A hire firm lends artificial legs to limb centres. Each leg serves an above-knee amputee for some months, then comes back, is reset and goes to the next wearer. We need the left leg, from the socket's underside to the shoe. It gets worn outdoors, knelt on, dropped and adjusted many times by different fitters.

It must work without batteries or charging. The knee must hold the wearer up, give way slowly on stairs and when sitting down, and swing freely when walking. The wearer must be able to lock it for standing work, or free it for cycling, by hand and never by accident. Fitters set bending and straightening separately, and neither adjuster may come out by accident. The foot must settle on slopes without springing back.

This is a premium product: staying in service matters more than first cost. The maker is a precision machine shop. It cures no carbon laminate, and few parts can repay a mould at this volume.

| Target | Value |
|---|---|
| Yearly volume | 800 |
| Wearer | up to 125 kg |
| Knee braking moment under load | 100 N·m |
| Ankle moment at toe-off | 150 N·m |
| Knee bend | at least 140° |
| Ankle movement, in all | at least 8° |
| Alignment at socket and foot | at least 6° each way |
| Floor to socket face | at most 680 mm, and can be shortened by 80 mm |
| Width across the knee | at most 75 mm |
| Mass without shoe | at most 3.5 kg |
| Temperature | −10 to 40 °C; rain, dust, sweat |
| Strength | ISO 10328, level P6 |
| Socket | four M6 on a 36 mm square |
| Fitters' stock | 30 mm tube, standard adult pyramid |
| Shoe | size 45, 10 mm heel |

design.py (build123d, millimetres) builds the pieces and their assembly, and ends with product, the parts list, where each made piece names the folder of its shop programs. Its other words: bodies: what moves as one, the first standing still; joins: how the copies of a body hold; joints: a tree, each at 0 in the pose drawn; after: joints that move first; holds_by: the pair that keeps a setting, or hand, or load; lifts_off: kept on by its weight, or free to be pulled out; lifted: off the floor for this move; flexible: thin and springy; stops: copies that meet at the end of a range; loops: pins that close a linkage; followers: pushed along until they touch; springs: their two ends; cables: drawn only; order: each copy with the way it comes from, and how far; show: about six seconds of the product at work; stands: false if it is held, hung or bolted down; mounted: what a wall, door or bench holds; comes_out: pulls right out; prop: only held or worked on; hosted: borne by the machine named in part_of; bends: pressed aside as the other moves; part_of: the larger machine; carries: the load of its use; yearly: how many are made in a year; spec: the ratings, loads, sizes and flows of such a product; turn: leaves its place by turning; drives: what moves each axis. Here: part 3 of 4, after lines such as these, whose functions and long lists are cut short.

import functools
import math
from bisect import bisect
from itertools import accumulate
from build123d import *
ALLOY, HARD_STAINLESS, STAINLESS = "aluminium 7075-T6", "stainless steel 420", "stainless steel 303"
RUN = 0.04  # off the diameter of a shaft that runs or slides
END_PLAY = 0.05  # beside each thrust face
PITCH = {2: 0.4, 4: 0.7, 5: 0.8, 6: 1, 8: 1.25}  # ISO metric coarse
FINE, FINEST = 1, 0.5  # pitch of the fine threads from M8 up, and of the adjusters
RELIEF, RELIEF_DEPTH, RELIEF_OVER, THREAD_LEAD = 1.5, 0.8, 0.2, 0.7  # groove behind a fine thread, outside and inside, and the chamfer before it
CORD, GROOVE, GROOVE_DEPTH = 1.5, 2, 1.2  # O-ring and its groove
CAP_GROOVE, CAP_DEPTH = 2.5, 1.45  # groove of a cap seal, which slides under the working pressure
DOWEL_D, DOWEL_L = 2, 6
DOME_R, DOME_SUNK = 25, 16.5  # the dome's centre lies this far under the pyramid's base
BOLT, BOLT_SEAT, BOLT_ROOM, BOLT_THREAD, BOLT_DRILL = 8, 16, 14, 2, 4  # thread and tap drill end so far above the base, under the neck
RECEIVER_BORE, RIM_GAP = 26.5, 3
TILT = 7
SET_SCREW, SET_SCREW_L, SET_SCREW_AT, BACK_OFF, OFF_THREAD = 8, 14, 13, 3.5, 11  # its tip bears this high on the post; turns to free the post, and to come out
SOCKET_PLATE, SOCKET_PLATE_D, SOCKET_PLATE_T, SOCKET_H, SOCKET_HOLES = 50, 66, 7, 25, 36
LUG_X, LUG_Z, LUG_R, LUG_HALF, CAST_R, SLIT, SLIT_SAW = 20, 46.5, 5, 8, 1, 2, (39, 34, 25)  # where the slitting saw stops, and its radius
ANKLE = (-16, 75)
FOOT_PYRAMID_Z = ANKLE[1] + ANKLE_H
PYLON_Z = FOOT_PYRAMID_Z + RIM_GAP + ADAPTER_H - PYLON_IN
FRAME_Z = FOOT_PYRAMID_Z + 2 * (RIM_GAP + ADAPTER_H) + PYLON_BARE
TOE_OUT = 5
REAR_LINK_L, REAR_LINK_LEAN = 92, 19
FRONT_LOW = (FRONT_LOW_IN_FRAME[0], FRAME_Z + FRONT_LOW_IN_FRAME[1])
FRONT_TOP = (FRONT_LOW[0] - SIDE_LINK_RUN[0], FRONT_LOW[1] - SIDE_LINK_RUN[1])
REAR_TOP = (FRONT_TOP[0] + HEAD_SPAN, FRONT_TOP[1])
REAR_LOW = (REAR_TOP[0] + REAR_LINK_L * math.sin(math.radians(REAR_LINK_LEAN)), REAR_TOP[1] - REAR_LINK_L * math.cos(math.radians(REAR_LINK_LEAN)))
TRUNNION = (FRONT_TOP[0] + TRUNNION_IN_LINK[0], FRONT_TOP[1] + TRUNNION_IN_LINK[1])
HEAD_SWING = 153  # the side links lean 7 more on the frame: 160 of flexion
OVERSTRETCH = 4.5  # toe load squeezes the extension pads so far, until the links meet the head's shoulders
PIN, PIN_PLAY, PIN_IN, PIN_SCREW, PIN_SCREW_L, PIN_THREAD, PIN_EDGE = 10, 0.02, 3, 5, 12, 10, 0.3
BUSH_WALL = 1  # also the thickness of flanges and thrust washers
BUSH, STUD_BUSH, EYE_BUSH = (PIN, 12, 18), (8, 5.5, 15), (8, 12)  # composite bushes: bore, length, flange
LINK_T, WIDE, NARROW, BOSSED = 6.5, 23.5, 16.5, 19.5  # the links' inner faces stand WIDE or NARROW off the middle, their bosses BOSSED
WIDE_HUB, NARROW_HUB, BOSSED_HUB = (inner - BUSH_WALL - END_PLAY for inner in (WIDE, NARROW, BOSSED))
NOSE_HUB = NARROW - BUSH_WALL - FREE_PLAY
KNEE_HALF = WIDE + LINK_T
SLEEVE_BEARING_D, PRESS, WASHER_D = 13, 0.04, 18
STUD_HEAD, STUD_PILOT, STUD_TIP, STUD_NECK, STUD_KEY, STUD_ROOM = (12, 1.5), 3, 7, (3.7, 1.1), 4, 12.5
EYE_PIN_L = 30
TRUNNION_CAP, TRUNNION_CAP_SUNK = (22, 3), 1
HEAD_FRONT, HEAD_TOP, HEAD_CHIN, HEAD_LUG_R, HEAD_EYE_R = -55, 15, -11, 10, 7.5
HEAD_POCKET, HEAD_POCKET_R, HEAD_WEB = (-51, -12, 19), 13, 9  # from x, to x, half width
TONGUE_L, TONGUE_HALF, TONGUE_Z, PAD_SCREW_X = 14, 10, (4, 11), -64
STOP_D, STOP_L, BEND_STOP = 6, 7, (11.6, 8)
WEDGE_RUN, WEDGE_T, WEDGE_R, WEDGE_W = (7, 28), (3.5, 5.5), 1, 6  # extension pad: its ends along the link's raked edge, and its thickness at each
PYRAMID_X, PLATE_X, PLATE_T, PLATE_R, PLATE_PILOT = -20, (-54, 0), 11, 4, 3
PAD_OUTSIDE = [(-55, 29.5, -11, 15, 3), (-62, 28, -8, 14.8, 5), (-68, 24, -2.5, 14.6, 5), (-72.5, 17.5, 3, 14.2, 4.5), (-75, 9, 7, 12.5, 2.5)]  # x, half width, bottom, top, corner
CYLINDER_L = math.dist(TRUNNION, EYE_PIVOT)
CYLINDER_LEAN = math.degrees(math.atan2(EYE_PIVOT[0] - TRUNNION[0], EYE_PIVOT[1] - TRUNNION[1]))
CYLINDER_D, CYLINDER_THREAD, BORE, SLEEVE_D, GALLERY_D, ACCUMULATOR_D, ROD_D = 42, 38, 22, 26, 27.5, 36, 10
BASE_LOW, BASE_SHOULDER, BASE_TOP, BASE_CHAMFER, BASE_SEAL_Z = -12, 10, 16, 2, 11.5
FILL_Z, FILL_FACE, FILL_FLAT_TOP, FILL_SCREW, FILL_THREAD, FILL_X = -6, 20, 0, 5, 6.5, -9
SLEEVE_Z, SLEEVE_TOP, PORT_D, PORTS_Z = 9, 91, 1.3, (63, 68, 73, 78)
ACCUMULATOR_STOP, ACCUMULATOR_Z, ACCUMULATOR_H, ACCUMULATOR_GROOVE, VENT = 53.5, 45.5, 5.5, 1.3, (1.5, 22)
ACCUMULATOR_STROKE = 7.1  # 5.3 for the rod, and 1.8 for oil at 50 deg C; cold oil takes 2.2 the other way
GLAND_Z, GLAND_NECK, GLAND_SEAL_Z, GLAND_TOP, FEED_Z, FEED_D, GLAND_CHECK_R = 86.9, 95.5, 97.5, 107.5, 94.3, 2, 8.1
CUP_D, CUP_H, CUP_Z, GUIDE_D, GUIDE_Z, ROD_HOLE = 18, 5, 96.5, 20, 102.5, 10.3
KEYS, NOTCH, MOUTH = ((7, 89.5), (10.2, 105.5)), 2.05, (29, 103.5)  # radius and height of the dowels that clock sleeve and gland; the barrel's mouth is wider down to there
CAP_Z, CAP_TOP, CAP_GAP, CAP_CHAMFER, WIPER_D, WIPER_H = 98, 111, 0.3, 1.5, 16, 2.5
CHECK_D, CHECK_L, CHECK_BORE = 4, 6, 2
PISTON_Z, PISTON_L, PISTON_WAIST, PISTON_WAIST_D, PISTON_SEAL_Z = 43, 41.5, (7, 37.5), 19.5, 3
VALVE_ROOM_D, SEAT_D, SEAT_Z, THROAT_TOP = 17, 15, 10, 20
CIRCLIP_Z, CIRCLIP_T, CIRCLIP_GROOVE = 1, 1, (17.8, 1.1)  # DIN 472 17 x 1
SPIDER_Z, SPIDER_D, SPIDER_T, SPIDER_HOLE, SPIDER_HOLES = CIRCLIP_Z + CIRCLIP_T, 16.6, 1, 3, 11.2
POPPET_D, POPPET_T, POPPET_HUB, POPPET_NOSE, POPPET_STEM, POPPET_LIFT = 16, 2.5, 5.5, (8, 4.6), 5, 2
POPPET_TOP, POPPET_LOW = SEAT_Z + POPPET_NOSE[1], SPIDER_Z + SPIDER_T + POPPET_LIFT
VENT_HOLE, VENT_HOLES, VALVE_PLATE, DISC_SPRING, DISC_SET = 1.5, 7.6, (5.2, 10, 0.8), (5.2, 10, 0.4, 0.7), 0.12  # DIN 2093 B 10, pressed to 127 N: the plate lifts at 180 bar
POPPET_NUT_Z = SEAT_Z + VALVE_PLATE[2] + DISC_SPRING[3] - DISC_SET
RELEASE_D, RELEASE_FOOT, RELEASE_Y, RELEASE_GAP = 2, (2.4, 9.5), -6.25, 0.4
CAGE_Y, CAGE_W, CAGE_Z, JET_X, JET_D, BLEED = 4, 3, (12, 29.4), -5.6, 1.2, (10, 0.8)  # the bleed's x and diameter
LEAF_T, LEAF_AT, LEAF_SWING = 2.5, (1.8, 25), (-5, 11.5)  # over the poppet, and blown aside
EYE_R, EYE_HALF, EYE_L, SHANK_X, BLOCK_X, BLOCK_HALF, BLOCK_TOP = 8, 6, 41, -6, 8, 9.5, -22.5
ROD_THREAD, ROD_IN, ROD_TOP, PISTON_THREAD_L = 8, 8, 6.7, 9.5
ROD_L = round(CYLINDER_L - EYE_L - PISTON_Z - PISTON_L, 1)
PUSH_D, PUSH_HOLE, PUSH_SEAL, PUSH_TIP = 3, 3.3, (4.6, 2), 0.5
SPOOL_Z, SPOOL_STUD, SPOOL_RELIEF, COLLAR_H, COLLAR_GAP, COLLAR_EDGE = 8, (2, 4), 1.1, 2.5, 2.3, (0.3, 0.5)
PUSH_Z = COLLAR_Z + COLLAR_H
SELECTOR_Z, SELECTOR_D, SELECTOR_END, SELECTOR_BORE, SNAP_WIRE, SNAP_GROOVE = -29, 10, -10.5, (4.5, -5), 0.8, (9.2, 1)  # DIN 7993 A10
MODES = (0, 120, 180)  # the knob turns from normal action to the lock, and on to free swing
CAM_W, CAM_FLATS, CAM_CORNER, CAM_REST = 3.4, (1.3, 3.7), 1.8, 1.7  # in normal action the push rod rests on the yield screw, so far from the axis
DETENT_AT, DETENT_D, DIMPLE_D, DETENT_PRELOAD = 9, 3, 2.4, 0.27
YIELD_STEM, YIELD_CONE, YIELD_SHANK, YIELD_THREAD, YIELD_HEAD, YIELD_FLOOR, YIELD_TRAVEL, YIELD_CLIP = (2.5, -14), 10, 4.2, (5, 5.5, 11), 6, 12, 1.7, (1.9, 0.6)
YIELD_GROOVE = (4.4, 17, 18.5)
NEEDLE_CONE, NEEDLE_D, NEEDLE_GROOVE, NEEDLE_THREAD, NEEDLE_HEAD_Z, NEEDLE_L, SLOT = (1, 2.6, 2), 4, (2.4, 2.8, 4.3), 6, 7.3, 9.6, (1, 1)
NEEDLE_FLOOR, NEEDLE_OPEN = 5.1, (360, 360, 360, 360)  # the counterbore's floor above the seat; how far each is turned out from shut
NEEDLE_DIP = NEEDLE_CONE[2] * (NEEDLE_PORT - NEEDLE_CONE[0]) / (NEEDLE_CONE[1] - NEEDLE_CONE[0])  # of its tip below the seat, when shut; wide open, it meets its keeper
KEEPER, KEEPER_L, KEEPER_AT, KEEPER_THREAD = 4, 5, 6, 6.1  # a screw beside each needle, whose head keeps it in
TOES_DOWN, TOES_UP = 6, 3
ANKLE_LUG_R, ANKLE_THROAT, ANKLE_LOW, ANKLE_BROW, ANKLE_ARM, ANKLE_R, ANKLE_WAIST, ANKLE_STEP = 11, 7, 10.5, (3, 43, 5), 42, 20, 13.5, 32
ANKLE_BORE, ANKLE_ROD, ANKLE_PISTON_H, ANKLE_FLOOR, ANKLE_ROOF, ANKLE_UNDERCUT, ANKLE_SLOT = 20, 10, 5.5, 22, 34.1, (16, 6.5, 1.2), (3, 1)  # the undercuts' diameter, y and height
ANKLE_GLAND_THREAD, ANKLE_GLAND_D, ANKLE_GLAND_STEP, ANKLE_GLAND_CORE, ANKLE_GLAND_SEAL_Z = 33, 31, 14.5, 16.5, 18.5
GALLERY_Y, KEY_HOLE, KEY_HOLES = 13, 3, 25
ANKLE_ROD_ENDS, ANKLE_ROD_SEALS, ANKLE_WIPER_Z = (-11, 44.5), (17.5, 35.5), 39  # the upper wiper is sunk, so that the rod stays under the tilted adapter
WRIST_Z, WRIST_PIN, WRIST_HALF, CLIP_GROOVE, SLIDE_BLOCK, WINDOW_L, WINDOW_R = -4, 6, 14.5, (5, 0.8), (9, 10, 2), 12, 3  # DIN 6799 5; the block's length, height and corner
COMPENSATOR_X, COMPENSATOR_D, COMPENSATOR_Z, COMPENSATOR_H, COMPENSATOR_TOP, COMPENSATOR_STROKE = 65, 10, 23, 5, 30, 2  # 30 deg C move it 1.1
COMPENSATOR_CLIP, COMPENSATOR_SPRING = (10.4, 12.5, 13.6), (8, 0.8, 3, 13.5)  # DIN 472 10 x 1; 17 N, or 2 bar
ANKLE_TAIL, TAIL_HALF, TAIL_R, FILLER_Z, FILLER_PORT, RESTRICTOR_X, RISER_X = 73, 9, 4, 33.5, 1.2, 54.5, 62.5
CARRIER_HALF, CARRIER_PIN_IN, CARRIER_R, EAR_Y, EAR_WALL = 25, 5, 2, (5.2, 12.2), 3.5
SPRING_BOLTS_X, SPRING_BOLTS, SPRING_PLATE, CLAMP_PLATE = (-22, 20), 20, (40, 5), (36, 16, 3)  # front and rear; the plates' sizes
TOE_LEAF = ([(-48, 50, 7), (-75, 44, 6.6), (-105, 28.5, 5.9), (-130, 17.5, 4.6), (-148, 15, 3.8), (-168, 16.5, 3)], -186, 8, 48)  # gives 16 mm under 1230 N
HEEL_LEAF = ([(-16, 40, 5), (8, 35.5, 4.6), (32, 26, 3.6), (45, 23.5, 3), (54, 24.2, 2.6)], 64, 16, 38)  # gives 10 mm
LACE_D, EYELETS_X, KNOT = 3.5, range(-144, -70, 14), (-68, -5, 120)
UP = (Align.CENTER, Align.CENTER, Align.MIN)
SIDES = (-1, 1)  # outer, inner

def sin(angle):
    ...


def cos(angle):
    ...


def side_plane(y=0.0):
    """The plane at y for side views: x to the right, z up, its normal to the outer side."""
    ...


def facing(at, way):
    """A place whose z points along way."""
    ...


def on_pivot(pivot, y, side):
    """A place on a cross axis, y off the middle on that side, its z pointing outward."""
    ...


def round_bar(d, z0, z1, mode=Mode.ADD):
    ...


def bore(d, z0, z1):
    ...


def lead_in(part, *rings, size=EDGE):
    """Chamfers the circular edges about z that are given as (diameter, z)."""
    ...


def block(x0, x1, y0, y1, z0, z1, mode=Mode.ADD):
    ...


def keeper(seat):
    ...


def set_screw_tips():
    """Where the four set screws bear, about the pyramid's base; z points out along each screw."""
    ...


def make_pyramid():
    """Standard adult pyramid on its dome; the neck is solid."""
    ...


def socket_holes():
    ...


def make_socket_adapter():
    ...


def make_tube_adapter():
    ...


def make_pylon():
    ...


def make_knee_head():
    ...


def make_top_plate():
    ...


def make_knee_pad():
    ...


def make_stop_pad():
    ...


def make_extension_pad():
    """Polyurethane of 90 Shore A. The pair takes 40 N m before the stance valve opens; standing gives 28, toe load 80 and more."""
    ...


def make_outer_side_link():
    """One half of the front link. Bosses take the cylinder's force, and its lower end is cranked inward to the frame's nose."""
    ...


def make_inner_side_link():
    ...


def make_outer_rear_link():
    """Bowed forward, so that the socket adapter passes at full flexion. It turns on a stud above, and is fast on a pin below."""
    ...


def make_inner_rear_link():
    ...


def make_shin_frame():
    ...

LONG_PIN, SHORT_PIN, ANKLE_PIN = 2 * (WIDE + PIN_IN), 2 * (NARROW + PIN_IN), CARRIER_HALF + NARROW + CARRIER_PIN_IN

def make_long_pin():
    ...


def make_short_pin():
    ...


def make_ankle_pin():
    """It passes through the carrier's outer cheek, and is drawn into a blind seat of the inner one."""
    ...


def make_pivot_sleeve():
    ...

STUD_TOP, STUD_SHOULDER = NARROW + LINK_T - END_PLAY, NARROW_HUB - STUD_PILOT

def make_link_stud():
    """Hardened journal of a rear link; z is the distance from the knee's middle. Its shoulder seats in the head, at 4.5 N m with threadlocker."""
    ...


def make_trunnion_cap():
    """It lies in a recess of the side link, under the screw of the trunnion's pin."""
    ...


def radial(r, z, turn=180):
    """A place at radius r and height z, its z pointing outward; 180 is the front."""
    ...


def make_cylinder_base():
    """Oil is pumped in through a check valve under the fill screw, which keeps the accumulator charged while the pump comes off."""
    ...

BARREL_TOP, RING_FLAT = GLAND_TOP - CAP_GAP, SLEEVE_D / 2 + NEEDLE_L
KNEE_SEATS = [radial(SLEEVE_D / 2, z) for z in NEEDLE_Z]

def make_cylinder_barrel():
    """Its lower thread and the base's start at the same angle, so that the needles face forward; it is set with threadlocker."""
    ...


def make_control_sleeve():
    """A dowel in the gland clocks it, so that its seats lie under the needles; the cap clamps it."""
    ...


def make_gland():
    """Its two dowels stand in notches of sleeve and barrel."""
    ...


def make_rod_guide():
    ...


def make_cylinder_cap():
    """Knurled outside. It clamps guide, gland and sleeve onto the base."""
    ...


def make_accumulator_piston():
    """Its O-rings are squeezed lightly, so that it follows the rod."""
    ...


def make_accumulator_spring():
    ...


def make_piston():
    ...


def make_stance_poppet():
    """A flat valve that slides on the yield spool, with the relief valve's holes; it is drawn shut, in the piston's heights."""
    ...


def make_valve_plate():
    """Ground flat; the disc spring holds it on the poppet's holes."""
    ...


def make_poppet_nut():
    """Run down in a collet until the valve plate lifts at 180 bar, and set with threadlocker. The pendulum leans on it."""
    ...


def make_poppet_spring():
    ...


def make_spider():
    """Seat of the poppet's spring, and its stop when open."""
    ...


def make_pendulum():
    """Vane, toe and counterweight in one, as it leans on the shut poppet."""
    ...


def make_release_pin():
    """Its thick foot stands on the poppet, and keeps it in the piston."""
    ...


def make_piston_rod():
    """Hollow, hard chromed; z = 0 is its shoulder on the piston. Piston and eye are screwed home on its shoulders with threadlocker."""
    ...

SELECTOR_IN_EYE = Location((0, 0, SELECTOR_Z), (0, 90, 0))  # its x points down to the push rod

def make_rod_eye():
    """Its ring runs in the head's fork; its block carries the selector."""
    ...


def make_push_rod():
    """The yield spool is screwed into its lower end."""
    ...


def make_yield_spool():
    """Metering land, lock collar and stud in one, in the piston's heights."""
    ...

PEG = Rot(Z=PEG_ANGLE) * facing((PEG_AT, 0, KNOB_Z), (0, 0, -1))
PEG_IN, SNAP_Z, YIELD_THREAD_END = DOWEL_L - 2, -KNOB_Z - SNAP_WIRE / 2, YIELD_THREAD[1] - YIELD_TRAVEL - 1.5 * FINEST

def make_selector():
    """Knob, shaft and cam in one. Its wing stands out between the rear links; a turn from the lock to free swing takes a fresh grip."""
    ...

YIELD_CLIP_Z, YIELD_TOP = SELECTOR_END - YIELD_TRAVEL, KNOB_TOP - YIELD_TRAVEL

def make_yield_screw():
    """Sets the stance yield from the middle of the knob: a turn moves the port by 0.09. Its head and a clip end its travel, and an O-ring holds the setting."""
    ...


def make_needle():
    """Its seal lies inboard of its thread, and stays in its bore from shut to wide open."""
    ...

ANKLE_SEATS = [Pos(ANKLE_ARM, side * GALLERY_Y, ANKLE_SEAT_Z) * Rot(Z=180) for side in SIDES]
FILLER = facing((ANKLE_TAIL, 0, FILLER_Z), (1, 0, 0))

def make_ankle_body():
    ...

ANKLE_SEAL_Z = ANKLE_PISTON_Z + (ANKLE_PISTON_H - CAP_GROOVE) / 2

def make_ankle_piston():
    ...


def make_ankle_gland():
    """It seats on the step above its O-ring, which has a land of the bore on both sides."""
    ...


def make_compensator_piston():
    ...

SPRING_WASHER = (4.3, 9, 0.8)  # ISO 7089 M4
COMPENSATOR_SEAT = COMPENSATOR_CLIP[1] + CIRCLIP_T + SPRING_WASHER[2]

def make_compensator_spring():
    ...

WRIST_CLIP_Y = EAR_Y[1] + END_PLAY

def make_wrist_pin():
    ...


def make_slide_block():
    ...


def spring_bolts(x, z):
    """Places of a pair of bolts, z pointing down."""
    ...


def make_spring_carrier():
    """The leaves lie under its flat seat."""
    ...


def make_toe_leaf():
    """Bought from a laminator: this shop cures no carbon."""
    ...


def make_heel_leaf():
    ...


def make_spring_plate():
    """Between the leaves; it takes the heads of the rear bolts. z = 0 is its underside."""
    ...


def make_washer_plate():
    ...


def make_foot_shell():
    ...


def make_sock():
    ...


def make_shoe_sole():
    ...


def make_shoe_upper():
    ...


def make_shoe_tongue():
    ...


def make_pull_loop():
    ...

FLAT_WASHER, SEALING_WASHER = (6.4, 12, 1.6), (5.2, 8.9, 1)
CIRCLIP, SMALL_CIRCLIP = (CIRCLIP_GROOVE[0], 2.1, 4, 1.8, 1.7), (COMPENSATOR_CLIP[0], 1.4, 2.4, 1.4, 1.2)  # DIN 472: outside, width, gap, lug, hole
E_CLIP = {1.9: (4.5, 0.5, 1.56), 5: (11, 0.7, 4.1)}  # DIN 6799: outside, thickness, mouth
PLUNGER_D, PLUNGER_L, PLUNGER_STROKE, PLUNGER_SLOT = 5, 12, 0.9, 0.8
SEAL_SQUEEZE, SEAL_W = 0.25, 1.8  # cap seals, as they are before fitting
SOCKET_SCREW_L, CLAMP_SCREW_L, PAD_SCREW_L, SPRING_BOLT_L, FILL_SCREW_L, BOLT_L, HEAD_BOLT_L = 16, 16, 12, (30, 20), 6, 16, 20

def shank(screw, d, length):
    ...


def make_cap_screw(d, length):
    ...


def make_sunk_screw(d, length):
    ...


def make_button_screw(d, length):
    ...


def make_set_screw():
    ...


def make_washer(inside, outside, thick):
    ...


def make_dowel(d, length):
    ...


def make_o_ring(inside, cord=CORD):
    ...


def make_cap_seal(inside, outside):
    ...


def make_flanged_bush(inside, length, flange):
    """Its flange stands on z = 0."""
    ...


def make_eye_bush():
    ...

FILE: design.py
def make_disc_spring():
    """As it is pressed."""
    inside, outside, thick, high = DISC_SPRING
    rise = high - DISC_SET - thick
    with BuildPart() as spring:
        with BuildSketch(Plane.XZ):
            Polygon((inside / 2, rise), (outside / 2, 0), (outside / 2, thick), (inside / 2, rise + thick), align=None)
        revolve(axis=Axis.Z)
    return spring.part


def make_snap_ring():
    with BuildPart() as ring:
        Torus((SNAP_GROOVE[0] + SNAP_WIRE) / 2, SNAP_WIRE / 2)
        block(-SELECTOR_D, 0, -1, 1, -1, 1, Mode.SUBTRACT)
    return ring.part


def make_rod_seal():
    """U-cup, its lips open to +z."""
    r, w = ROD_D / 2, (CUP_D - ROD_D) / 2
    lip = [(0.07, 0), (0.05, 0.4), (0, 0.8), (0.12, 1), (0.3, 1)]
    with BuildPart() as seal:
        with BuildSketch(Plane.XZ):
            Polygon(*[(r + (1 - u) * w, v * CUP_H) for u, v in lip], (r + w / 2, 0.55 * CUP_H), *[(r + u * w, v * CUP_H) for u, v in lip[::-1]], align=None)
        revolve(axis=Axis.Z)
    return seal.part


def make_wiper():
    with BuildPart() as wiper:
        round_bar(WIPER_D, 0, WIPER_H)
        Cone(ROD_D / 2 + 1, ROD_D / 2 - RUN, WIPER_H, align=UP, mode=Mode.SUBTRACT)
    return wiper.part


def make_circlip(d, wide, gap, lug, eye):
    lugs = [(side * (gap / 2 + lug), 0.1 - math.sqrt((d / 2 - lug - 0.4) ** 2 - (gap / 2 + lug) ** 2)) for side in SIDES]
    with BuildPart() as ring:
        with BuildSketch():
            Circle(d / 2)
            Circle(d / 2 - wide, mode=Mode.SUBTRACT)
            with Locations(*lugs):
                Circle(lug)
                Circle(eye / 2, mode=Mode.SUBTRACT)
            Rectangle(gap + 0.2, d / 2, align=(Align.CENTER, Align.MAX), mode=Mode.SUBTRACT)
        extrude(amount=CIRCLIP_T)
    return ring.part


def make_e_clip(d):
    outside, thick, mouth = E_CLIP[d]
    with BuildPart() as clip:
        with BuildSketch():
            Circle(outside / 2)
            Circle(d / 2, mode=Mode.SUBTRACT)
            Rectangle(outside, mouth, align=(Align.MAX, Align.CENTER), mode=Mode.SUBTRACT)
        extrude(amount=thick)
    return clip.part


def make_check_valve():
    with BuildPart() as valve:
        round_bar(CHECK_D, 0, CHECK_L)
        lead_in(valve, (CHECK_D, 0), (CHECK_D, CHECK_L), size=0.2)
        bore(CHECK_BORE, 0, CHECK_L)
    return valve.part


def make_plunger_body():
    with BuildPart() as plunger:
        shank(plunger, PLUNGER_D, PLUNGER_L)
        bore(DETENT_D + 0.1, -0.6 * PLUNGER_L, -0.1)
        bore(DETENT_D - 0.1, -0.1, 0)
        block(-PLUNGER_D, PLUNGER_D, -PLUNGER_SLOT / 2, PLUNGER_SLOT / 2, -PLUNGER_L, PLUNGER_SLOT - PLUNGER_L, Mode.SUBTRACT)
    return plunger.part


def make_plunger_ball():
    with BuildPart() as ball:
        with Locations((0, 0, PLUNGER_STROKE - DETENT_D / 2)):
            Sphere(DETENT_D / 2)
    return ball.part


# ---------------------------------------------------------------- Places
def at_pivot(pivot):
    return Pos(pivot[0], 0, pivot[1])


HEAD, FRAME, FOOT = at_pivot(FRONT_TOP), Pos(Z=FRAME_Z), Rot(Z=TOE_OUT)
REAR_LINK = at_pivot(REAR_TOP) * Rot(Y=-REAR_LINK_LEAN) * Pos(Z=-REAR_LINK_L / 2)
CYLINDER = at_pivot(TRUNNION) * Rot(Y=CYLINDER_LEAN)
PISTON, EYE, ACCUMULATOR = (CYLINDER * Pos(Z=z) for z in (PISTON_Z, CYLINDER_L, ACCUMULATOR_Z))
ROD = PISTON * Pos(Z=PISTON_L)
SELECTOR = EYE * SELECTOR_IN_EYE
PLUNGER = SELECTOR * Pos(-DETENT_AT, 0, BLOCK_X)
PENDULUM = PISTON * on_pivot(LEAF_AT, -CAGE_Y - LEAF_T / 2, -1)
PAD_SCREW = HEAD * Pos(PAD_SCREW_X, 0, PAD_OUTSIDE[1][3])
ANKLE_PIVOT = FOOT * at_pivot(ANKLE)
DAMPER, COMPENSATOR = ANKLE_PIVOT * Pos(X=ANKLE_ARM), ANKLE_PIVOT * Pos(X=COMPENSATOR_X)
WRIST = DAMPER * Pos(Z=WRIST_Z)
FILLS = [CYLINDER * radial(FILL_FACE, FILL_Z), ANKLE_PIVOT * FILLER]
PYRAMIDS = [HEAD * Pos(PYRAMID_X, 0, HEAD_TOP + PLATE_T), FRAME * Rot(X=180), FOOT * Pos(Z=FOOT_PYRAMID_Z)]
RECEIVERS = [pyramid * Pos(Z=RIM_GAP) for pyramid in PYRAMIDS]
SET_SCREWS = [pyramid * tip * Pos(Z=SET_SCREW_L) for pyramid in PYRAMIDS for tip in set_screw_tips()]
CLAMP_SCREWS = [receiver_rim * on_pivot((LUG_X, LUG_Z), LUG_HALF, 1) for receiver_rim in RECEIVERS[1:]]
NEEDLE_SEATS = [CYLINDER * seat for seat in KNEE_SEATS] + [ANKLE_PIVOT * seat for seat in ANKLE_SEATS]
NEEDLES = [seat * Pos(Z=FINEST * turned / 360 - NEEDLE_DIP) for seat, turned in zip(NEEDLE_SEATS, NEEDLE_OPEN)]
GALLERY_CHECK_Z = ANKLE_FLOOR + ANKLE_SLOT[1]
CHECK_VALVES = [ROD * facing((JET_X, CAGE_Y, 0), (0, 0, -1)), CYLINDER * facing((GLAND_CHECK_R, 0, GLAND_Z + CHECK_L), (0, 0, -1)),
                DAMPER * Pos(0, -GALLERY_Y, GALLERY_CHECK_Z), DAMPER * facing((0, GALLERY_Y, GALLERY_CHECK_Z + CHECK_L), (0, 0, -1)), CYLINDER * Pos(FILL_X, 0, SLEEVE_Z - CHECK_L)]
WIPERS = [CYLINDER * Pos(Z=GLAND_TOP), DAMPER * facing((0, 0, ANKLE_LOW + WIPER_H), (0, 0, -1)), DAMPER * Pos(Z=ANKLE_WIPER_Z)]
SPRING_PLATE_Z = TOE_LEAF[0][0][1] - SPRING_PLATE[1] - ANKLE[1]
CLAMP_PLATE_Z = HEEL_LEAF[0][0][1] - CLAMP_PLATE[2] - ANKLE[1]
REAR_HUB, REAR_FOOT, NOSE = at_pivot(REAR_TOP), at_pivot(REAR_LOW), at_pivot(FRONT_LOW)


def both_ends(*pivots):
    """Each pivot is (place, y): the places so far off the middle on both sides, z pointing outward."""
    return [pivot * on_pivot((0, 0), y, side) for pivot, y in pivots for side in SIDES]


PIVOT_BUSHES = both_ends((HEAD, BOSSED_HUB), (CYLINDER, BOSSED_HUB), (REAR_FOOT, NARROW_HUB), (ANKLE_PIVOT, NARROW_HUB))
PIVOT_SCREWS = [*both_ends((HEAD, KNEE_HALF), (CYLINDER, KNEE_HALF - TRUNNION_CAP_SUNK + TRUNNION_CAP[1]), (REAR_FOOT, NARROW + LINK_T), (NOSE, NARROW + LINK_T)), ANKLE_PIVOT * on_pivot((0, 0), CARRIER_HALF, 1)]


if __name__ == "__main__":
    pyramid, tube_adapter, stop_pad, needle, check_valve = make_pyramid(), make_tube_adapter(), make_stop_pad(), make_needle(), make_check_valve()
    set_screw, pivot_screw, socket_screw = make_set_screw(), make_sunk_screw(PIN_SCREW, PIN_SCREW_L), make_sunk_screw(6, SOCKET_SCREW_L)
    pivot_bush, dowel = make_flanged_bush(*BUSH), make_dowel(DOWEL_D, DOWEL_L)
    assembly = Compound(children=[
        RECEIVERS[0] * make_socket_adapter(),  # Socket adapter-1
        *[RECEIVERS[0] * facing((x, y, SOCKET_H - SOCKET_PLATE_T), (0, 0, -1)) * socket_screw for x, y in socket_holes()],  # Socket screw
        *[place * pyramid for place in PYRAMIDS],  # Pyramid
        *[place * set_screw for place in SET_SCREWS],  # Set screw
        *[place * tube_adapter for place in RECEIVERS[1:]],  # Tube adapter
        *[place * make_cap_screw(5, CLAMP_SCREW_L) for place in CLAMP_SCREWS],  # Clamp screw
        Pos(Z=PYLON_Z) * make_pylon(),  # Pylon-1
        *[place * facing((0, 0, -BOLT_SEAT), (0, 0, -1)) * make_cap_screw(BOLT, BOLT_L) for place in PYRAMIDS[1:]],  # Pyramid bolt
        HEAD * facing((PYRAMID_X, 0, HEAD_TOP - HEAD_WEB), (0, 0, -1)) * make_cap_screw(BOLT, HEAD_BOLT_L),  # Head bolt-1
        HEAD * make_knee_head(),  # Knee head-1
        HEAD * Pos(PYRAMID_X, 0, HEAD_TOP) * make_top_plate(),  # Top plate-1
        HEAD * make_knee_pad(),  # Knee pad-1
        PAD_SCREW * make_washer(*FLAT_WASHER),  # Pad washer-1
        PAD_SCREW * Pos(Z=FLAT_WASHER[2]) * make_cap_screw(6, PAD_SCREW_L),  # Pad screw-1
        *[HEAD * side_plane(y).location * make_extension_pad() for y in (-WIDE, WIDE + WEDGE_W)],  # Extension pad
        *[HEAD * on_pivot(BEND_STOP, WIDE_HUB - STOP_L, side) * stop_pad for side in SIDES],  # Stop pad
        HEAD * make_outer_side_link(),  # Outer side link-1
        HEAD * make_inner_side_link(),  # Inner side link-1
        REAR_LINK * make_outer_rear_link(),  # Outer rear link-1
        REAR_LINK * make_inner_rear_link(),  # Inner rear link-1
        FRAME * make_shin_frame(),  # Shin frame-1
        *[pivot * Rot(X=90) * make_long_pin() for pivot in (HEAD, CYLINDER)],  # Long pin
        *[pivot * Rot(X=90) * make_short_pin() for pivot in (REAR_FOOT, NOSE)],  # Short pin
        ANKLE_PIVOT * Pos(Y=ANKLE_PIN / 2 - CARRIER_HALF) * Rot(X=90) * make_ankle_pin(),  # Ankle pin-1
        NOSE * Rot(X=90) * make_pivot_sleeve(),  # Pivot sleeve-1
        *[place * make_washer(PIN + 0.1, WASHER_D, BUSH_WALL) for place in both_ends((NOSE, NOSE_HUB))],  # Thrust washer
        *[place * pivot_bush for place in PIVOT_BUSHES],  # Pivot bush
        *[place * pivot_screw for place in PIVOT_SCREWS],  # Pivot screw
        *[place * make_trunnion_cap() for place in both_ends((CYLINDER, KNEE_HALF - TRUNNION_CAP_SUNK))],  # Trunnion cap

        *[place * make_link_stud() for place in both_ends((REAR_HUB, 0))],  # Link stud
        *[place * Rot(X=180) * make_flanged_bush(*STUD_BUSH) for place in both_ends((REAR_HUB, NARROW))],  # Stud bush
        EYE * on_pivot((0, 0), -EYE_PIN_L / 2, 1) * make_dowel(EYE_BUSH[0], EYE_PIN_L),  # Eye pin-1
        CYLINDER * make_cylinder_base(),  # Cylinder base-1
        *[place * make_washer(*SEALING_WASHER) for place in FILLS],  # Sealing washer
        *[place * Pos(Z=SEALING_WASHER[2]) * make_button_screw(FILL_SCREW, FILL_SCREW_L) for place in FILLS],  # Fill screw
        CYLINDER * make_cylinder_barrel(),  # Cylinder barrel-1
        CYLINDER * make_control_sleeve(),  # Control sleeve-1
        *[place * make_o_ring(SLEEVE_D) for place in (CYLINDER * Pos(Z=BASE_SEAL_Z + GROOVE / 2), ACCUMULATOR * Pos(Z=ACCUMULATOR_H / 2))],  # Sleeve seal
        ACCUMULATOR * make_accumulator_piston(),  # Accumulator piston-1
        ACCUMULATOR * Pos(Z=ACCUMULATOR_H / 2) * make_o_ring(33.5),  # Accumulator seal-1
        CYLINDER * Pos(Z=BASE_TOP) * make_accumulator_spring(),  # Accumulator spring-1
        CYLINDER * make_gland(),  # Gland-1
        *[CYLINDER * radial(r, z, 90) * dowel for r, z in KEYS],  # Gland dowel
        CYLINDER * Pos(Z=GLAND_SEAL_Z + GROOVE / 2) * make_o_ring(25),  # Gland seal-1
        CYLINDER * facing((0, 0, GUIDE_Z), (0, 0, -1)) * make_rod_seal(),  # Rod seal-1
        CYLINDER * make_rod_guide(),  # Rod guide-1
        *[place * make_wiper() for place in WIPERS],  # Wiper
        CYLINDER * make_cylinder_cap(),  # Cylinder cap-1
        *[place * needle for place in NEEDLES],  # Needle
        *[place * Pos(Z=sum(NEEDLE_GROOVE[1:]) / 2) * make_o_ring(NEEDLE_GROOVE[0], 1) for place in NEEDLES],  # Needle seal
        *[keeper(seat) * make_button_screw(KEEPER, KEEPER_L) for seat in NEEDLE_SEATS],  # Keeper screw
        *[place * check_valve for place in CHECK_VALVES],  # Check valve
        PISTON * make_piston(),  # Piston-1
        PISTON * Pos(Z=PISTON_SEAL_Z) * make_cap_seal(BORE - 2 * CAP_DEPTH, BORE + 2 * SEAL_SQUEEZE),  # Piston seal-1
        PISTON * make_stance_poppet(),  # Stance poppet-1
        PISTON * Pos(Z=SEAT_Z) * make_valve_plate(),  # Valve plate-1
        PISTON * Pos(Z=SEAT_Z + VALVE_PLATE[2]) * make_disc_spring(),  # Relief spring-1
        PISTON * Pos(Z=POPPET_NUT_Z) * make_poppet_nut(),  # Poppet nut-1
        PISTON * Pos(Z=SPIDER_Z + SPIDER_T) * make_poppet_spring(),  # Poppet spring-1
        PISTON * Pos(Z=SPIDER_Z) * make_spider(),  # Spider-1
        PISTON * Pos(0, RELEASE_Y, SEAT_Z) * make_release_pin(),  # Release pin-1
        PISTON * Pos(Z=CIRCLIP_Z) * make_circlip(*CIRCLIP),  # Circlip-1
        PENDULUM * make_pendulum(),  # Pendulum-1
        PISTON * on_pivot(LEAF_AT, CAGE_Y - CAGE_W / 2, 1) * dowel,  # Pendulum pin-1
        ROD * make_piston_rod(),  # Piston rod-1
        ROD * Pos(Z=PUSH_SEAL[1] - ROD_IN + RELIEF / 2) * make_o_ring(2.8, 1),  # Push rod seal-1
        PISTON * Pos(Z=PUSH_Z) * make_push_rod(),  # Push rod-1
        PISTON * make_yield_spool(),  # Yield spool-1
        EYE * make_rod_eye(),  # Rod eye-1
        EYE * on_pivot((0, 0), -EYE_HALF, 1) * make_eye_bush(),  # Eye bush-1
        SELECTOR * make_selector(),  # Selector-1
        SELECTOR * PEG * Pos(Z=-PEG_IN) * dowel,  # Selector peg-1
        SELECTOR * Pos(Z=SNAP_Z) * make_snap_ring(),  # Selector ring-1
        SELECTOR * make_yield_screw(),  # Yield screw-1
        SELECTOR * Pos(Z=sum(YIELD_GROOVE[1:]) / 2) * make_o_ring(4.5, 1),  # Yield screw ring-1
        SELECTOR * Pos(Z=YIELD_CLIP_Z - E_CLIP[YIELD_CLIP[0]][1]) * make_e_clip(YIELD_CLIP[0]),  # Yield screw clip-1
        PLUNGER * make_plunger_body(),  # Plunger body-1
        PLUNGER * Pos(Z=-DETENT_PRELOAD) * make_plunger_ball(),  # Plunger ball-1
        ANKLE_PIVOT * make_ankle_body(),  # Ankle body-1
        DAMPER * make_ankle_piston(),  # Ankle piston-1
        DAMPER * Pos(Z=ANKLE_SEAL_Z) * make_cap_seal(ANKLE_BORE - 2 * CAP_DEPTH, ANKLE_BORE + 2 * SEAL_SQUEEZE),  # Ankle piston seal-1
        *[DAMPER * Pos(Z=z) * make_cap_seal(ANKLE_ROD - 2 * SEAL_SQUEEZE, ANKLE_ROD + 2 * CAP_DEPTH) for z in ANKLE_ROD_SEALS],  # Ankle rod seal
        DAMPER * make_ankle_gland(),  # Ankle gland-1
        DAMPER * Pos(Z=ANKLE_GLAND_SEAL_Z + GROOVE / 2) * make_o_ring(28.5),  # Ankle gland seal-1
        ANKLE_PIVOT * facing((RESTRICTOR_X + CHECK_L, 0, FILLER_Z), (-1, 0, 0)) * make_check_valve(),  # Restrictor valve-1
        COMPENSATOR * Pos(Z=COMPENSATOR_Z) * make_compensator_piston(),  # Compensator piston-1
        COMPENSATOR * Pos(Z=COMPENSATOR_Z + COMPENSATOR_H / 2) * make_o_ring(7.5),  # Compensator seal-1
        COMPENSATOR * Pos(Z=COMPENSATOR_SEAT) * make_compensator_spring(),  # Compensator spring-1
        COMPENSATOR * Pos(Z=COMPENSATOR_CLIP[1] + CIRCLIP_T) * make_washer(*SPRING_WASHER),  # Compensator washer-1
        COMPENSATOR * Pos(Z=COMPENSATOR_CLIP[1]) * make_circlip(*SMALL_CIRCLIP),  # Compensator clip-1
        WRIST * Rot(X=90) * make_wrist_pin(),  # Wrist pin-1
        *[place * make_slide_block() for place in both_ends((WRIST, EAR_Y[0]))],  # Slide block
        *[place * make_e_clip(CLIP_GROOVE[0]) for place in both_ends((WRIST, WRIST_CLIP_Y + END_PLAY))],  # Wrist clip
        ANKLE_PIVOT * make_spring_carrier(),  # Spring carrier-1
        FOOT * make_toe_leaf(),  # Toe spring-1
        FOOT * make_heel_leaf(),  # Heel spring-1
        ANKLE_PIVOT * Pos(Z=SPRING_PLATE_Z) * make_spring_plate(),  # Spring plate-1
        ANKLE_PIVOT * Pos(SPRING_BOLTS_X[0], 0, CLAMP_PLATE_Z) * make_washer_plate(),  # Washer plate-1
        *[ANKLE_PIVOT * bolt * make_button_screw(6, SPRING_BOLT_L[0]) for bolt in spring_bolts(SPRING_BOLTS_X[0], CLAMP_PLATE_Z)],  # Heel bolt
        *[ANKLE_PIVOT * bolt * make_sunk_screw(6, SPRING_BOLT_L[1]) for bolt in spring_bolts(SPRING_BOLTS_X[1], SPRING_PLATE_Z)],  # Toe bolt
        FOOT * make_foot_shell(),  # Foot shell-1
        FOOT * make_sock(),  # Sock-1
        FOOT * make_shoe_sole(),  # Shoe sole-1
        FOOT * make_shoe_upper(),  # Shoe upper-1
        FOOT * make_shoe_tongue(),  # Shoe tongue-1
        FOOT * make_pull_loop(),  # Shoe pull loop-1
    ])


# ---------------------------------------------------------------- Product
BLACK, GREY, BRIGHT = "#1b1b1d anodised", "#5c5f5e anodised", "stainless steel"
SHOE = "walking shoe, left, size 45"
PLUNGER_NAME, CAP_SEAL, COMPOSITE = "ball plunger M5 x 12, slot, steel, 6 to 12 N", "PTFE cap on rubber NBR", "mild steel strip with sintered bronze and PTFE lining"
ALIGNMENTS = ("socket", "shin", "foot")
RECEIVER_BODIES = ("socket", "shin", "lower adapter")
VALVES = ("swing flexion", "swing extension", "toes up", "toes down")
FLEX, OUTER, INNER, ABOVE, BELOW, FRONT, BACK = [0, -1, 0], [0, -1, 0], [0, 1, 0], [0, 0, 1], [0, 0, -1], [-1, 0, 0], [1, 0, 0]


def spot(place, x=0.0, y=0.0, z=0.0):
    return list((place * Pos(x, y, z)).position)


def way(place, direction=ABOVE):
    return list((place * Pos(*direction)).position - place.position)


def copies(name, *numbers):
    return [f"{name}-{number}" for number in numbers]


def firsts(*names):
    return [f"{name}-1" for name in names]


def made(name, material, finish, *threads, **more):
    return {name: {"folder": name.lower().replace(" ", "_"), "material": material, "finish": finish, **({"threads": list(threads)} if threads else {}), **more}}


def thread(male, d, pitch, start, end):
    return {"male": male, "d": d, "pitch": pitch, "from": list(start), "to": list(end)}


def axial_thread(male, d, z0, z1, pitch=FINE):
    return thread(male, d, pitch, (0, 0, z0), (0, 0, z1))


def needle_thread(seat):
    return thread(False, NEEDLE_THREAD, FINEST, spot(seat, z=NEEDLE_L), spot(seat, z=NEEDLE_FLOOR + 1.5 * FINEST))


def o_ring(size):
    return {"bought": f"ORING {size}", "material": "rubber NBR"}


def put(what, direction=None, travel=40, **more):
    return {"put": [what] if isinstance(what, str) else what, **({"from": direction, "travel": travel} if direction else {}), **more}


def group(name, *steps):
    return {"group": name, "steps": list(steps)}


def pair(name, first, place=Location(), travel=20):
    """Two copies at the ends of a cross axis, each from its own side."""
    return [put(f"{name}-{first + k}", way(place, side), travel) for k, side in enumerate((OUTER, INNER))]


def screwed_in(name, places, first=1, travel=20):
    return [put(f"{name}-{first + k}", way(place), travel) for k, place in enumerate(places)]


def needle_steps(*numbers):
    return [step for n in numbers for step in (group(f"needle {n}", put(f"Needle-{n}"), put(f"Needle seal-{n}", way(NEEDLES[n - 1], BELOW), 10)),
                                               put(f"@needle {n}", way(NEEDLES[n - 1]), 15), put(f"Keeper screw-{n}", way(NEEDLES[n - 1]), 10))]


def lace(points):
    points = [FOOT * Pos(*point) for point in points]
    ahead = [(points[min(k + 1, len(points) - 1)].position - points[max(k - 1, 0)].position).normalized() for k in range(len(points))]
    return {"d": LACE_D, "finish": "#55533f cord", "through": [["foot", spot(point), list(direction)] for point, direction in zip(points, ahead)]}


ALIGNED = {f"{name} alignment.{freedom}": 0 for name in ALIGNMENTS for freedom in ("tilt", "lean")}  # the set screws keep these fast while the leg moves
ALIGNED |= {"toe-out": 0, "shin alignment.turn": 0, "foot alignment.turn": 0}  # with the tube clamp, they keep shin and foot from turning
ALONG, AGAINST, REARWARD, FORWARD = (way(CYLINDER, direction) for direction in (ABOVE, BELOW, BACK, FRONT))
NEEDLE_TURNS, YIELD_TURNS = 360 * NEEDLE_DIP / FINEST, 360 * YIELD_TRAVEL / FINEST

product = {
    "name": "Above-knee prosthetic leg with a four-bar hydraulic knee and a hydraulic ankle",
    "yearly": 800,
    "pieces": {
        **made("Socket adapter", ALLOY, GREY),
        **made("Pyramid", HARD_STAINLESS, BRIGHT),
        **made("Tube adapter", HARD_STAINLESS, BRIGHT),
        **made("Pylon", ALLOY, BLACK),
        **made("Knee head", ALLOY, BLACK),
        **made("Top plate", ALLOY, "aluminium"),
        **made("Knee pad", "TPU", "black rubber"),
        **made("Extension pad", "TPU", "black rubber"),
        **made("Stop pad", "TPU", "black rubber"),
        **made("Outer side link", ALLOY, BLACK),
        **made("Inner side link", ALLOY, BLACK),
        **made("Outer rear link", ALLOY, BLACK),
        **made("Inner rear link", ALLOY, BLACK),
        **made("Shin frame", ALLOY, BLACK),
        **made("Long pin", HARD_STAINLESS, BRIGHT),
        **made("Short pin", HARD_STAINLESS, BRIGHT),
        **made("Ankle pin", HARD_STAINLESS, BRIGHT),
        **made("Pivot sleeve", "phosphor bronze", "bronze"),
        **made("Link stud", HARD_STAINLESS, BRIGHT, axial_thread(True, PIN_SCREW, STUD_SHOULDER - STUD_NECK[1], STUD_TIP, PITCH[PIN_SCREW])),
        **made("Trunnion cap", STAINLESS, BRIGHT),
        **made("Cylinder base", ALLOY, BLACK, axial_thread(True, CYLINDER_THREAD, BASE_SHOULDER + RELIEF, BASE_TOP)),
        **made("Cylinder barrel", ALLOY, BLACK, axial_thread(False, CYLINDER_THREAD, BASE_SHOULDER, BASE_TOP), axial_thread(True, CYLINDER_THREAD, CAP_Z + RELIEF, BARREL_TOP), *map(needle_thread, KNEE_SEATS)),
        **made("Control sleeve", STAINLESS, BRIGHT),
        **made("Gland", ALLOY, "aluminium"),
        **made("Rod guide", "phosphor bronze", "bronze"),
        **made("Cylinder cap", ALLOY, BLACK, axial_thread(False, CYLINDER_THREAD, CAP_Z + CAP_GAP, GLAND_TOP - RELIEF)),
        **made("Accumulator piston", ALLOY, "aluminium"),
        **made("Accumulator spring", "spring steel", "steel"),
        **made("Piston", ALLOY, GREY, axial_thread(False, ROD_THREAD, PISTON_L, PISTON_L - PISTON_THREAD_L)),
        **made("Stance poppet", STAINLESS, BRIGHT, axial_thread(True, POPPET_STEM, POPPET_NUT_Z - FINEST / 2, POPPET_TOP, FINEST)),
        **made("Valve plate", "stainless steel 304", BRIGHT),
        **made("Poppet nut", STAINLESS, BRIGHT, axial_thread(False, POPPET_STEM, 0, POPPET_TOP - POPPET_NUT_Z, FINEST)),
        **made("Poppet spring", "stainless steel 304", BRIGHT),
        **made("Spider", "stainless steel 304", BRIGHT),
        **made("Release pin", STAINLESS, BRIGHT),
        **made("Yield spool", STAINLESS, BRIGHT, axial_thread(True, SPOOL_STUD[0], PUSH_Z + SPOOL_RELIEF, PUSH_Z + SPOOL_STUD[1], PITCH[SPOOL_STUD[0]])),
        **made("Pendulum", "stainless steel 304", BRIGHT),
        **made("Piston rod", "alloy steel 42CrMo4", "chrome", axial_thread(True, ROD_THREAD, -RELIEF, -ROD_IN), axial_thread(True, ROD_THREAD, ROD_L + RELIEF, ROD_L + ROD_TOP)),
        **made("Rod eye", ALLOY, BLACK, axial_thread(False, ROD_THREAD, -EYE_L, SELECTOR_Z - SELECTOR_D / 2)),
        **made("Push rod", STAINLESS, BRIGHT, axial_thread(False, SPOOL_STUD[0], 0, SPOOL_STUD[1] + 2 * PITCH[SPOOL_STUD[0]], PITCH[SPOOL_STUD[0]])),
        **made("Selector", STAINLESS, "blackened steel", axial_thread(False, YIELD_THREAD[0], YIELD_FLOOR, YIELD_THREAD_END, FINEST)),
        **made("Yield screw", STAINLESS, BRIGHT, axial_thread(True, *YIELD_THREAD, FINEST)),
        **made("Needle", STAINLESS, "blackened steel", axial_thread(True, NEEDLE_THREAD, NEEDLE_HEAD_Z, NEEDLE_L, FINEST)),
        **made("Ankle body", ALLOY, BLACK, thread(False, ANKLE_GLAND_THREAD, FINE, (ANKLE_ARM, 0, ANKLE_LOW), (ANKLE_ARM, 0, ANKLE_GLAND_CORE - 1.5 * FINE)), *map(needle_thread, ANKLE_SEATS)),
        **made("Ankle piston", HARD_STAINLESS, BRIGHT),
        **made("Ankle gland", ALLOY, GREY, axial_thread(True, ANKLE_GLAND_THREAD, ANKLE_LOW, ANKLE_GLAND_STEP)),
        **made("Compensator piston", ALLOY, "aluminium"),
        **made("Compensator spring", "spring steel", "steel"),
        **made("Wrist pin", HARD_STAINLESS, BRIGHT),
        **made("Slide block", "phosphor bronze", "bronze"),
        **made("Spring carrier", ALLOY, BLACK),
        **made("Spring plate", ALLOY, BLACK),
        **made("Washer plate", "stainless steel 304", BRIGHT),
        **made("Foot shell", "TPU", "#d9b08c rubber"),
        "Toe spring": {"bought": "carbon toe leaf for a foot of 290 mm, wearer to 125 kg", "material": "carbon fibre laminate", "finish": "black plastic", "grams": 79},
        "Heel spring": {"bought": "carbon heel leaf for a foot of 290 mm, wearer to 125 kg", "material": "carbon fibre laminate", "finish": "black plastic", "grams": 27},
        # Set, pivot, pad and keeper screws, the foot's bolts and the M8 bolts (all class 12.9), the plunger, the studs, the spool and the ankle gland go in with threadlocker.
        "Socket screw": {"bought": f"ISO10642 M6x{SOCKET_SCREW_L}", "finish": BRIGHT, "hosted": True},
        "Set screw": {"bought": f"ISO4026 M{SET_SCREW}x{SET_SCREW_L}", "finish": BRIGHT},
        "Clamp screw": {"bought": f"ISO4762 M5x{CLAMP_SCREW_L}", "finish": BRIGHT},
        "Pyramid bolt": {"bought": f"ISO4762 M{BOLT}x{BOLT_L}"},
        "Head bolt": {"bought": f"ISO4762 M{BOLT}x{HEAD_BOLT_L}"},
        "Pad screw": {"bought": f"ISO4762 M6x{PAD_SCREW_L}", "finish": "blackened steel"},
        "Pad washer": {"bought": "ISO7089 M6", "finish": "blackened steel"},
        "Pivot screw": {"bought": f"ISO10642 M{PIN_SCREW}x{PIN_SCREW_L}", "finish": BRIGHT},
        "Heel bolt": {"bought": f"ISO7380 M6x{SPRING_BOLT_L[0]}", "finish": "zinc steel"},
        "Toe bolt": {"bought": f"ISO10642 M6x{SPRING_BOLT_L[1]}", "finish": "zinc steel"},
        "Fill screw": {"bought": f"ISO7380 M{FILL_SCREW}x{FILL_SCREW_L}", "finish": "blackened steel"},
        "Keeper screw": {"bought": f"ISO7380 M{KEEPER}x{KEEPER_L}", "finish": "blackened steel"},
        "Sealing washer": {"bought": "flat sealing ring DIN 7603 5 x 9 x 1, copper, for M5", "material": "copper", "finish": "copper", "grams": 0.37},
        **{name: {"bought": f"ISO2338 {DOWEL_D}x{DOWEL_L}"} for name in ("Pendulum pin", "Selector peg", "Gland dowel")},
        "Eye pin": {"bought": "hardened dowel pin 8 m6 x 30, steel, ISO 8734", "material": "hardened steel", "finish": "ground steel", "grams": 11.8},
        "Wrist clip": {"bought": f"DIN6799 {CLIP_GROOVE[0]}"},
        "Yield screw clip": {"bought": f"DIN6799 {YIELD_CLIP[0]}"},
        "Compensator washer": {"bought": "ISO7089 M4"},
        "Selector ring": {"bought": "round wire snap ring DIN 7993 A10, on a shaft 10, wire 0.8", "material": "spring steel", "finish": "blackened spring steel", "grams": 0.12, "flexible": True},
        "Thrust washer": {"bought": "acetal thrust washer 10 x 18 x 1", "material": "acetal (POM)", "finish": "black plastic", "grams": 0.25},
        "Pivot bush": {"bought": "flanged composite bush 10 x 12 x 12, flange 18", "material": COMPOSITE, "finish": "tin-plated steel", "grams": 4.17},
        "Stud bush": {"bought": "flanged composite bush 8 x 10 x 5.5, flange 15", "material": COMPOSITE, "finish": "tin-plated steel", "grams": 1.9},
        "Eye bush": {"bought": "wrapped composite bush 8 x 10 x 12", "material": COMPOSITE, "finish": "tin-plated steel", "grams": 2.54},
        "Circlip": {"bought": "bore circlip DIN 472 17 x 1, groove 17.8 x 1.1", "material": "spring steel", "finish": "blackened spring steel", "grams": 0.8, "flexible": True},
        "Compensator clip": {"bought": "bore circlip DIN 472 10 x 1, groove 10.4 x 1.1", "material": "spring steel", "finish": "blackened spring steel", "grams": 0.28, "flexible": True},
        "Relief spring": {"bought": "disc spring DIN 2093 B, 10 x 5.2 x 0.4, 209 N", "material": "spring steel", "finish": "blackened spring steel", "grams": 0.18, "flexible": True},
        "Plunger body": {"bought": PLUNGER_NAME, "material": "mild steel", "finish": "blackened steel", "grams": 1.4, "threads": [axial_thread(True, PLUNGER_D, -PLUNGER_L, 0, PITCH[PLUNGER_D])]},
        "Plunger ball": {"bought": PLUNGER_NAME, "material": "hardened steel", "finish": "hardened steel", "grams": 0.11},
        "Check valve": {"bought": "press-in check valve insert 4 x 6, 280 bar", "material": STAINLESS, "finish": BRIGHT, "grams": 0.4},
        "Restrictor valve": {"bought": "press-in restrictor check valve insert 4 x 6, 280 bar", "material": STAINLESS, "finish": BRIGHT, "grams": 0.4},
        "Rod seal": {"bought": "hydraulic rod seal 10 x 18 x 5, polyurethane u-cup, 400 bar", "material": "polyurethane 93 shore a", "finish": "blue rubber", "grams": 0.84},
        "Wiper": {"bought": "rod wiper 10 x 16 x 2.5", "material": "rubber NBR", "finish": "black rubber", "grams": 0.35},
        "Piston seal": {"bought": "piston cap seal 22 x 19.1 x 2.5, 350 bar", "material": CAP_SEAL, "finish": "black rubber", "grams": 0.35},
        "Ankle piston seal": {"bought": "piston cap seal 20 x 17.1 x 2.5, 350 bar", "material": CAP_SEAL, "finish": "black rubber", "grams": 0.3},
        "Ankle rod seal": {"bought": "rod cap seal 10 x 12.9 x 2.5, 350 bar", "material": CAP_SEAL, "finish": "black rubber", "grams": 0.2},
        "Sleeve seal": o_ring("26x1.5"), "Accumulator seal": o_ring("33.5x1.5"), "Gland seal": o_ring("25x1.5"), "Needle seal": o_ring("2.4x1"), "Yield screw ring": o_ring("4.5x1"),
        "Push rod seal": o_ring("2.8x1"), "Compensator seal": o_ring("7.5x1.5"), "Ankle gland seal": o_ring("28.5x1.5"),
        "Sock": {"bought": "ankle sock", "material": "knitted fabric", "finish": "black fabric", "grams": 25, "prop": True},
        "Shoe sole": {"bought": SHOE, "material": "rubber", "finish": "#2b2d30 rubber", "grams": 310, "prop": True},
        "Shoe upper": {"bought": SHOE, "material": "leather", "finish": "#a08d5c leather", "grams": 170, "prop": True},
        "Shoe tongue": {"bought": SHOE, "material": "fabric", "finish": "#85836f fabric", "grams": 20, "prop": True},
        "Shoe pull loop": {"bought": SHOE, "material": "fabric", "finish": "black fabric", "grams": 2, "prop": True},
    },
    "bodies": {
        "socket": ["Socket adapter-1", *copies("Socket screw", 1, 2, 3, 4)],
        "head": [*firsts("Knee head", "Top plate", "Pyramid", "Head bolt", "Knee pad", "Pad washer", "Pad screw", "Eye pin"), *[c for name in ("Extension pad", "Stop pad", "Pivot bush", "Link stud") for c in copies(name, 1, 2)]],
        "side links": [*firsts("Outer side link", "Inner side link"), "Short pin-2", *copies("Long pin", 1, 2), *copies("Pivot screw", 1, 2, 3, 4, 7, 8), *copies("Trunnion cap", 1, 2)],
        "rear links": [*firsts("Outer rear link", "Inner rear link", "Short pin"), *copies("Pivot screw", 5, 6), *copies("Stud bush", 1, 2)],
        "frame": [*firsts("Shin frame", "Pyramid bolt", "Pivot sleeve"), "Pyramid-2", *copies("Pivot bush", 5, 6), *copies("Thrust washer", 1, 2)],
        "cylinder": [*firsts("Cylinder base", "Sealing washer", "Fill screw", "Cylinder barrel", "Control sleeve", "Sleeve seal", "Accumulator spring", "Gland", "Gland seal", "Rod seal", "Rod guide", "Wiper", "Cylinder cap"),
                     *copies("Check valve", 2, 5), *copies("Pivot bush", 3, 4), *copies("Gland dowel", 1, 2), *copies("Keeper screw", 1, 2)],
        "piston": firsts("Piston", "Piston seal", "Check valve", "Pendulum pin", "Poppet spring", "Spider", "Circlip", "Piston rod", "Push rod seal", "Rod eye", "Eye bush", "Plunger body"),
        "accumulator": ["Accumulator piston-1", "Accumulator seal-1", "Sleeve seal-2"],
        "poppet": firsts("Stance poppet", "Valve plate", "Relief spring", "Poppet nut"), "pendulum": ["Pendulum-1"], "release pin": ["Release pin-1"], "push rod": firsts("Push rod", "Yield spool"),
        "selector": firsts("Selector", "Selector peg", "Selector ring"), "yield screw": firsts("Yield screw", "Yield screw ring", "Yield screw clip"), "detent": ["Plunger ball-1"],
        "shin": firsts("Tube adapter", "Clamp screw", "Pylon"),
        "lower adapter": ["Tube adapter-2", "Clamp screw-2"],
        "ankle": [*firsts("Ankle body", "Ankle gland", "Ankle gland seal", "Restrictor valve", "Compensator spring", "Compensator washer", "Compensator clip"), "Pyramid-3", "Pyramid bolt-2", "Sealing washer-2", "Fill screw-2",
                  *copies("Check valve", 3, 4), *copies("Pivot bush", 7, 8), *copies("Ankle rod seal", 1, 2), *copies("Wiper", 2, 3), *copies("Keeper screw", 3, 4)],
        "ankle piston": [*firsts("Ankle piston", "Ankle piston seal", "Wrist pin"), *copies("Wrist clip", 1, 2)], "compensator": firsts("Compensator piston", "Compensator seal"),
        **{f"slide block {n}": [f"Slide block-{n}"] for n in (1, 2)},
        "foot": [*firsts("Spring carrier", "Ankle pin", "Toe spring", "Heel spring", "Spring plate", "Washer plate", "Foot shell", "Sock", "Shoe sole", "Shoe upper", "Shoe tongue", "Shoe pull loop"),
                 "Pivot screw-9", *copies("Heel bolt", 1, 2), *copies("Toe bolt", 1, 2)],
        **{f"{valve} needle": [f"Needle-{n}", f"Needle seal-{n}"] for n, valve in enumerate(VALVES, 1)},
        **{f"set screw {n}": [f"Set screw-{n}"] for n in range(1, len(SET_SCREWS) + 1)},
    },
    "joins": [
        *[[f"Pivot bush-{2 * k + n}", housing, "press"] for k, housing in enumerate(firsts("Knee head", "Cylinder base", "Shin frame", "Ankle body")) for n in (1, 2)],
        *[[pad, "Knee head-1", "glue"] for pad in copies("Extension pad", 1, 2) + copies("Stop pad", 1, 2)],
        ["Stud bush-1", "Outer rear link-1", "press"], ["Stud bush-2", "Inner rear link-1", "press"], ["Pendulum pin-1", "Piston-1", "press"],
        ["Spider-1", "Circlip-1", "rests"],  # the poppet's spring presses it there, and it may turn
        *[[f"Check valve-{n}", housing, "press"] for n, housing in enumerate(firsts("Piston", "Gland", "Ankle body", "Ankle body", "Cylinder base"), 1)],
        *[[dowel, "Gland-1", "press"] for dowel in copies("Gland dowel", 1, 2)],
        ["Restrictor valve-1", "Ankle body-1", "press"], ["Wiper-2", "Ankle gland-1", "press"], ["Wiper-3", "Ankle body-1", "press"],
        ["Pivot sleeve-1", "Shin frame-1", "press"], ["Eye bush-1", "Rod eye-1", "press"], ["Selector peg-1", "Selector-1", "press"],
        ["Tube adapter-1", "Pylon-1", "clamp"], ["Foot shell-1", "Heel spring-1", "snap"],
    ],
    "joints": [
        # The seals' drag holds the knee only at rest: in use the wearer's weight keeps it on its pads, and the shut stance valve lets it sink slowly
        {"name": "knee", "type": "hinge", "on": "head", "moves": "side links", "at": spot(HEAD), "axis": FLEX, "range": [-OVERSTRETCH, HEAD_SWING], "holds_by": ["Piston seal-1", "Control sleeve-1"], "after": ALIGNED, "lifted": True},
        {"name": "front lower pivot", "type": "hinge", "on": "side links", "moves": "frame", "at": spot(NOSE), "axis": FLEX},
        {"name": "rear upper pivot", "type": "hinge", "on": "head", "moves": "rear links", "at": spot(REAR_HUB), "axis": FLEX},
        {"name": "trunnions", "type": "hinge", "on": "side links", "moves": "cylinder", "at": spot(CYLINDER), "axis": FLEX},
        {"name": "knee piston", "type": "slide", "on": "cylinder", "moves": "piston", "at": spot(PISTON), "axis": AGAINST},
        {"name": "ankle", "type": "hinge", "on": "ankle", "moves": "foot", "at": spot(ANKLE_PIVOT), "axis": way(FOOT, FLEX), "range": [-TOES_UP, TOES_DOWN], "holds_by": ["Ankle piston seal-1", "Ankle body-1"], "after": ALIGNED, "lifted": True},
        {"name": "ankle piston", "type": "slide", "on": "ankle", "moves": "ankle piston", "at": spot(DAMPER), "axis": ABOVE},
        *[{"name": f"slide block {n}", "type": "slide", "on": "foot", "moves": f"slide block {n}", "at": spot(WRIST, y=side * sum(EAR_Y) / 2), "axis": way(FOOT, BACK)} for n, side in enumerate(SIDES, 1)],
        {"name": "toe-out", "type": "hinge", "on": "shin", "moves": "lower adapter", "at": [0, 0, PYLON_Z], "axis": ABOVE, "holds_by": ["Tube adapter-2", "Pylon-1"], "lifted": True},
        # The set screws draw each receiver onto its dome; only when they are backed off does it tilt or lift off
        *[{"name": f"{name} alignment", "type": "ball", "on": on, "moves": moves, "at": spot(PYRAMIDS[k], z=-DOME_SUNK), "axis": ABOVE, "range": {"tilt": [-TILT, TILT], "lean": [-TILT, TILT], "turn": [0, 0]},
           "holds_by": [f"Set screw-{4 * k + 1}", f"Pyramid-{k + 1}"], "after": {f"set screw {4 * k + n}": 360 * BACK_OFF for n in (1, 2, 3, 4)}, "lifts_off": True, "lifted": True}
          for k, (name, on, moves) in enumerate(zip(ALIGNMENTS, ("socket", "frame", "lower adapter"), ("head", "shin", "ankle")))],
        *[{"name": f"set screw {k + 1}", "type": "screw", "on": RECEIVER_BODIES[k // 4], "moves": f"set screw {k + 1}", "at": spot(place), "axis": way(place), "pitch": PITCH[SET_SCREW],
           "range": [0, 360 * OFF_THREAD], "comes_out": True} for k, place in enumerate(SET_SCREWS)],
        *[{"name": f"{valve} valve", "type": "screw", "on": on, "moves": f"{valve} needle", "at": spot(place), "axis": way(place), "pitch": FINEST, "range": [-turned, NEEDLE_TURNS - turned]}
          for valve, place, turned, on in zip(VALVES, NEEDLES, NEEDLE_OPEN, ("cylinder", "cylinder", "ankle", "ankle"))],
        # Accumulator and compensator float on the oil: the far end of each range is where hot oil puts it, not a stop
        {"name": "accumulator", "type": "slide", "on": "cylinder", "moves": "accumulator", "at": spot(ACCUMULATOR), "axis": AGAINST, "range": [ACCUMULATOR_Z + ACCUMULATOR_H - ACCUMULATOR_STOP, ACCUMULATOR_STROKE], "holds_by": "load"},
        {"name": "compensator", "type": "slide", "on": "ankle", "moves": "compensator", "at": spot(COMPENSATOR, z=COMPENSATOR_Z), "axis": BELOW, "range": [COMPENSATOR_Z + COMPENSATOR_H - COMPENSATOR_TOP, COMPENSATOR_STROKE], "holds_by": "load"},

        {"name": "selector", "type": "hinge", "on": "piston", "moves": "selector", "at": spot(SELECTOR), "axis": FORWARD, "range": [0, MODES[-1]], "holds_by": ["Plunger ball-1", "Selector-1"]},
        {"name": "stance yield", "type": "screw", "on": "selector", "moves": "yield screw", "at": spot(SELECTOR), "axis": REARWARD, "pitch": FINEST, "range": [-YIELD_TURNS, YIELD_TURNS]},
        {"name": "push rod", "type": "slide", "on": "piston", "moves": "push rod", "at": spot(ROD), "axis": AGAINST, "range": [-YIELD_TRAVEL * sin(YIELD_CONE) / cos(YIELD_CONE), SELECTOR_D / 2 - CAM_REST]},
        {"name": "release pin", "type": "slide", "on": "piston", "moves": "release pin", "at": spot(ROD, y=RELEASE_Y), "axis": AGAINST, "range": [0, POPPET_LIFT]},
        {"name": "poppet", "type": "slide", "on": "piston", "moves": "poppet", "at": spot(PISTON), "axis": AGAINST, "range": [0, POPPET_LIFT]},
        {"name": "pendulum", "type": "hinge", "on": "piston", "moves": "pendulum", "at": spot(PENDULUM), "axis": OUTER, "range": list(LEAF_SWING), "holds_by": "load", "after": {"selector": 0, "knee": -OVERSTRETCH, **ALIGNED}},
        {"name": "detent", "type": "slide", "on": "piston", "moves": "detent", "at": spot(PLUNGER), "axis": way(PLUNGER, BELOW), "range": [0, PLUNGER_STROKE - DETENT_PRELOAD]},
    ],
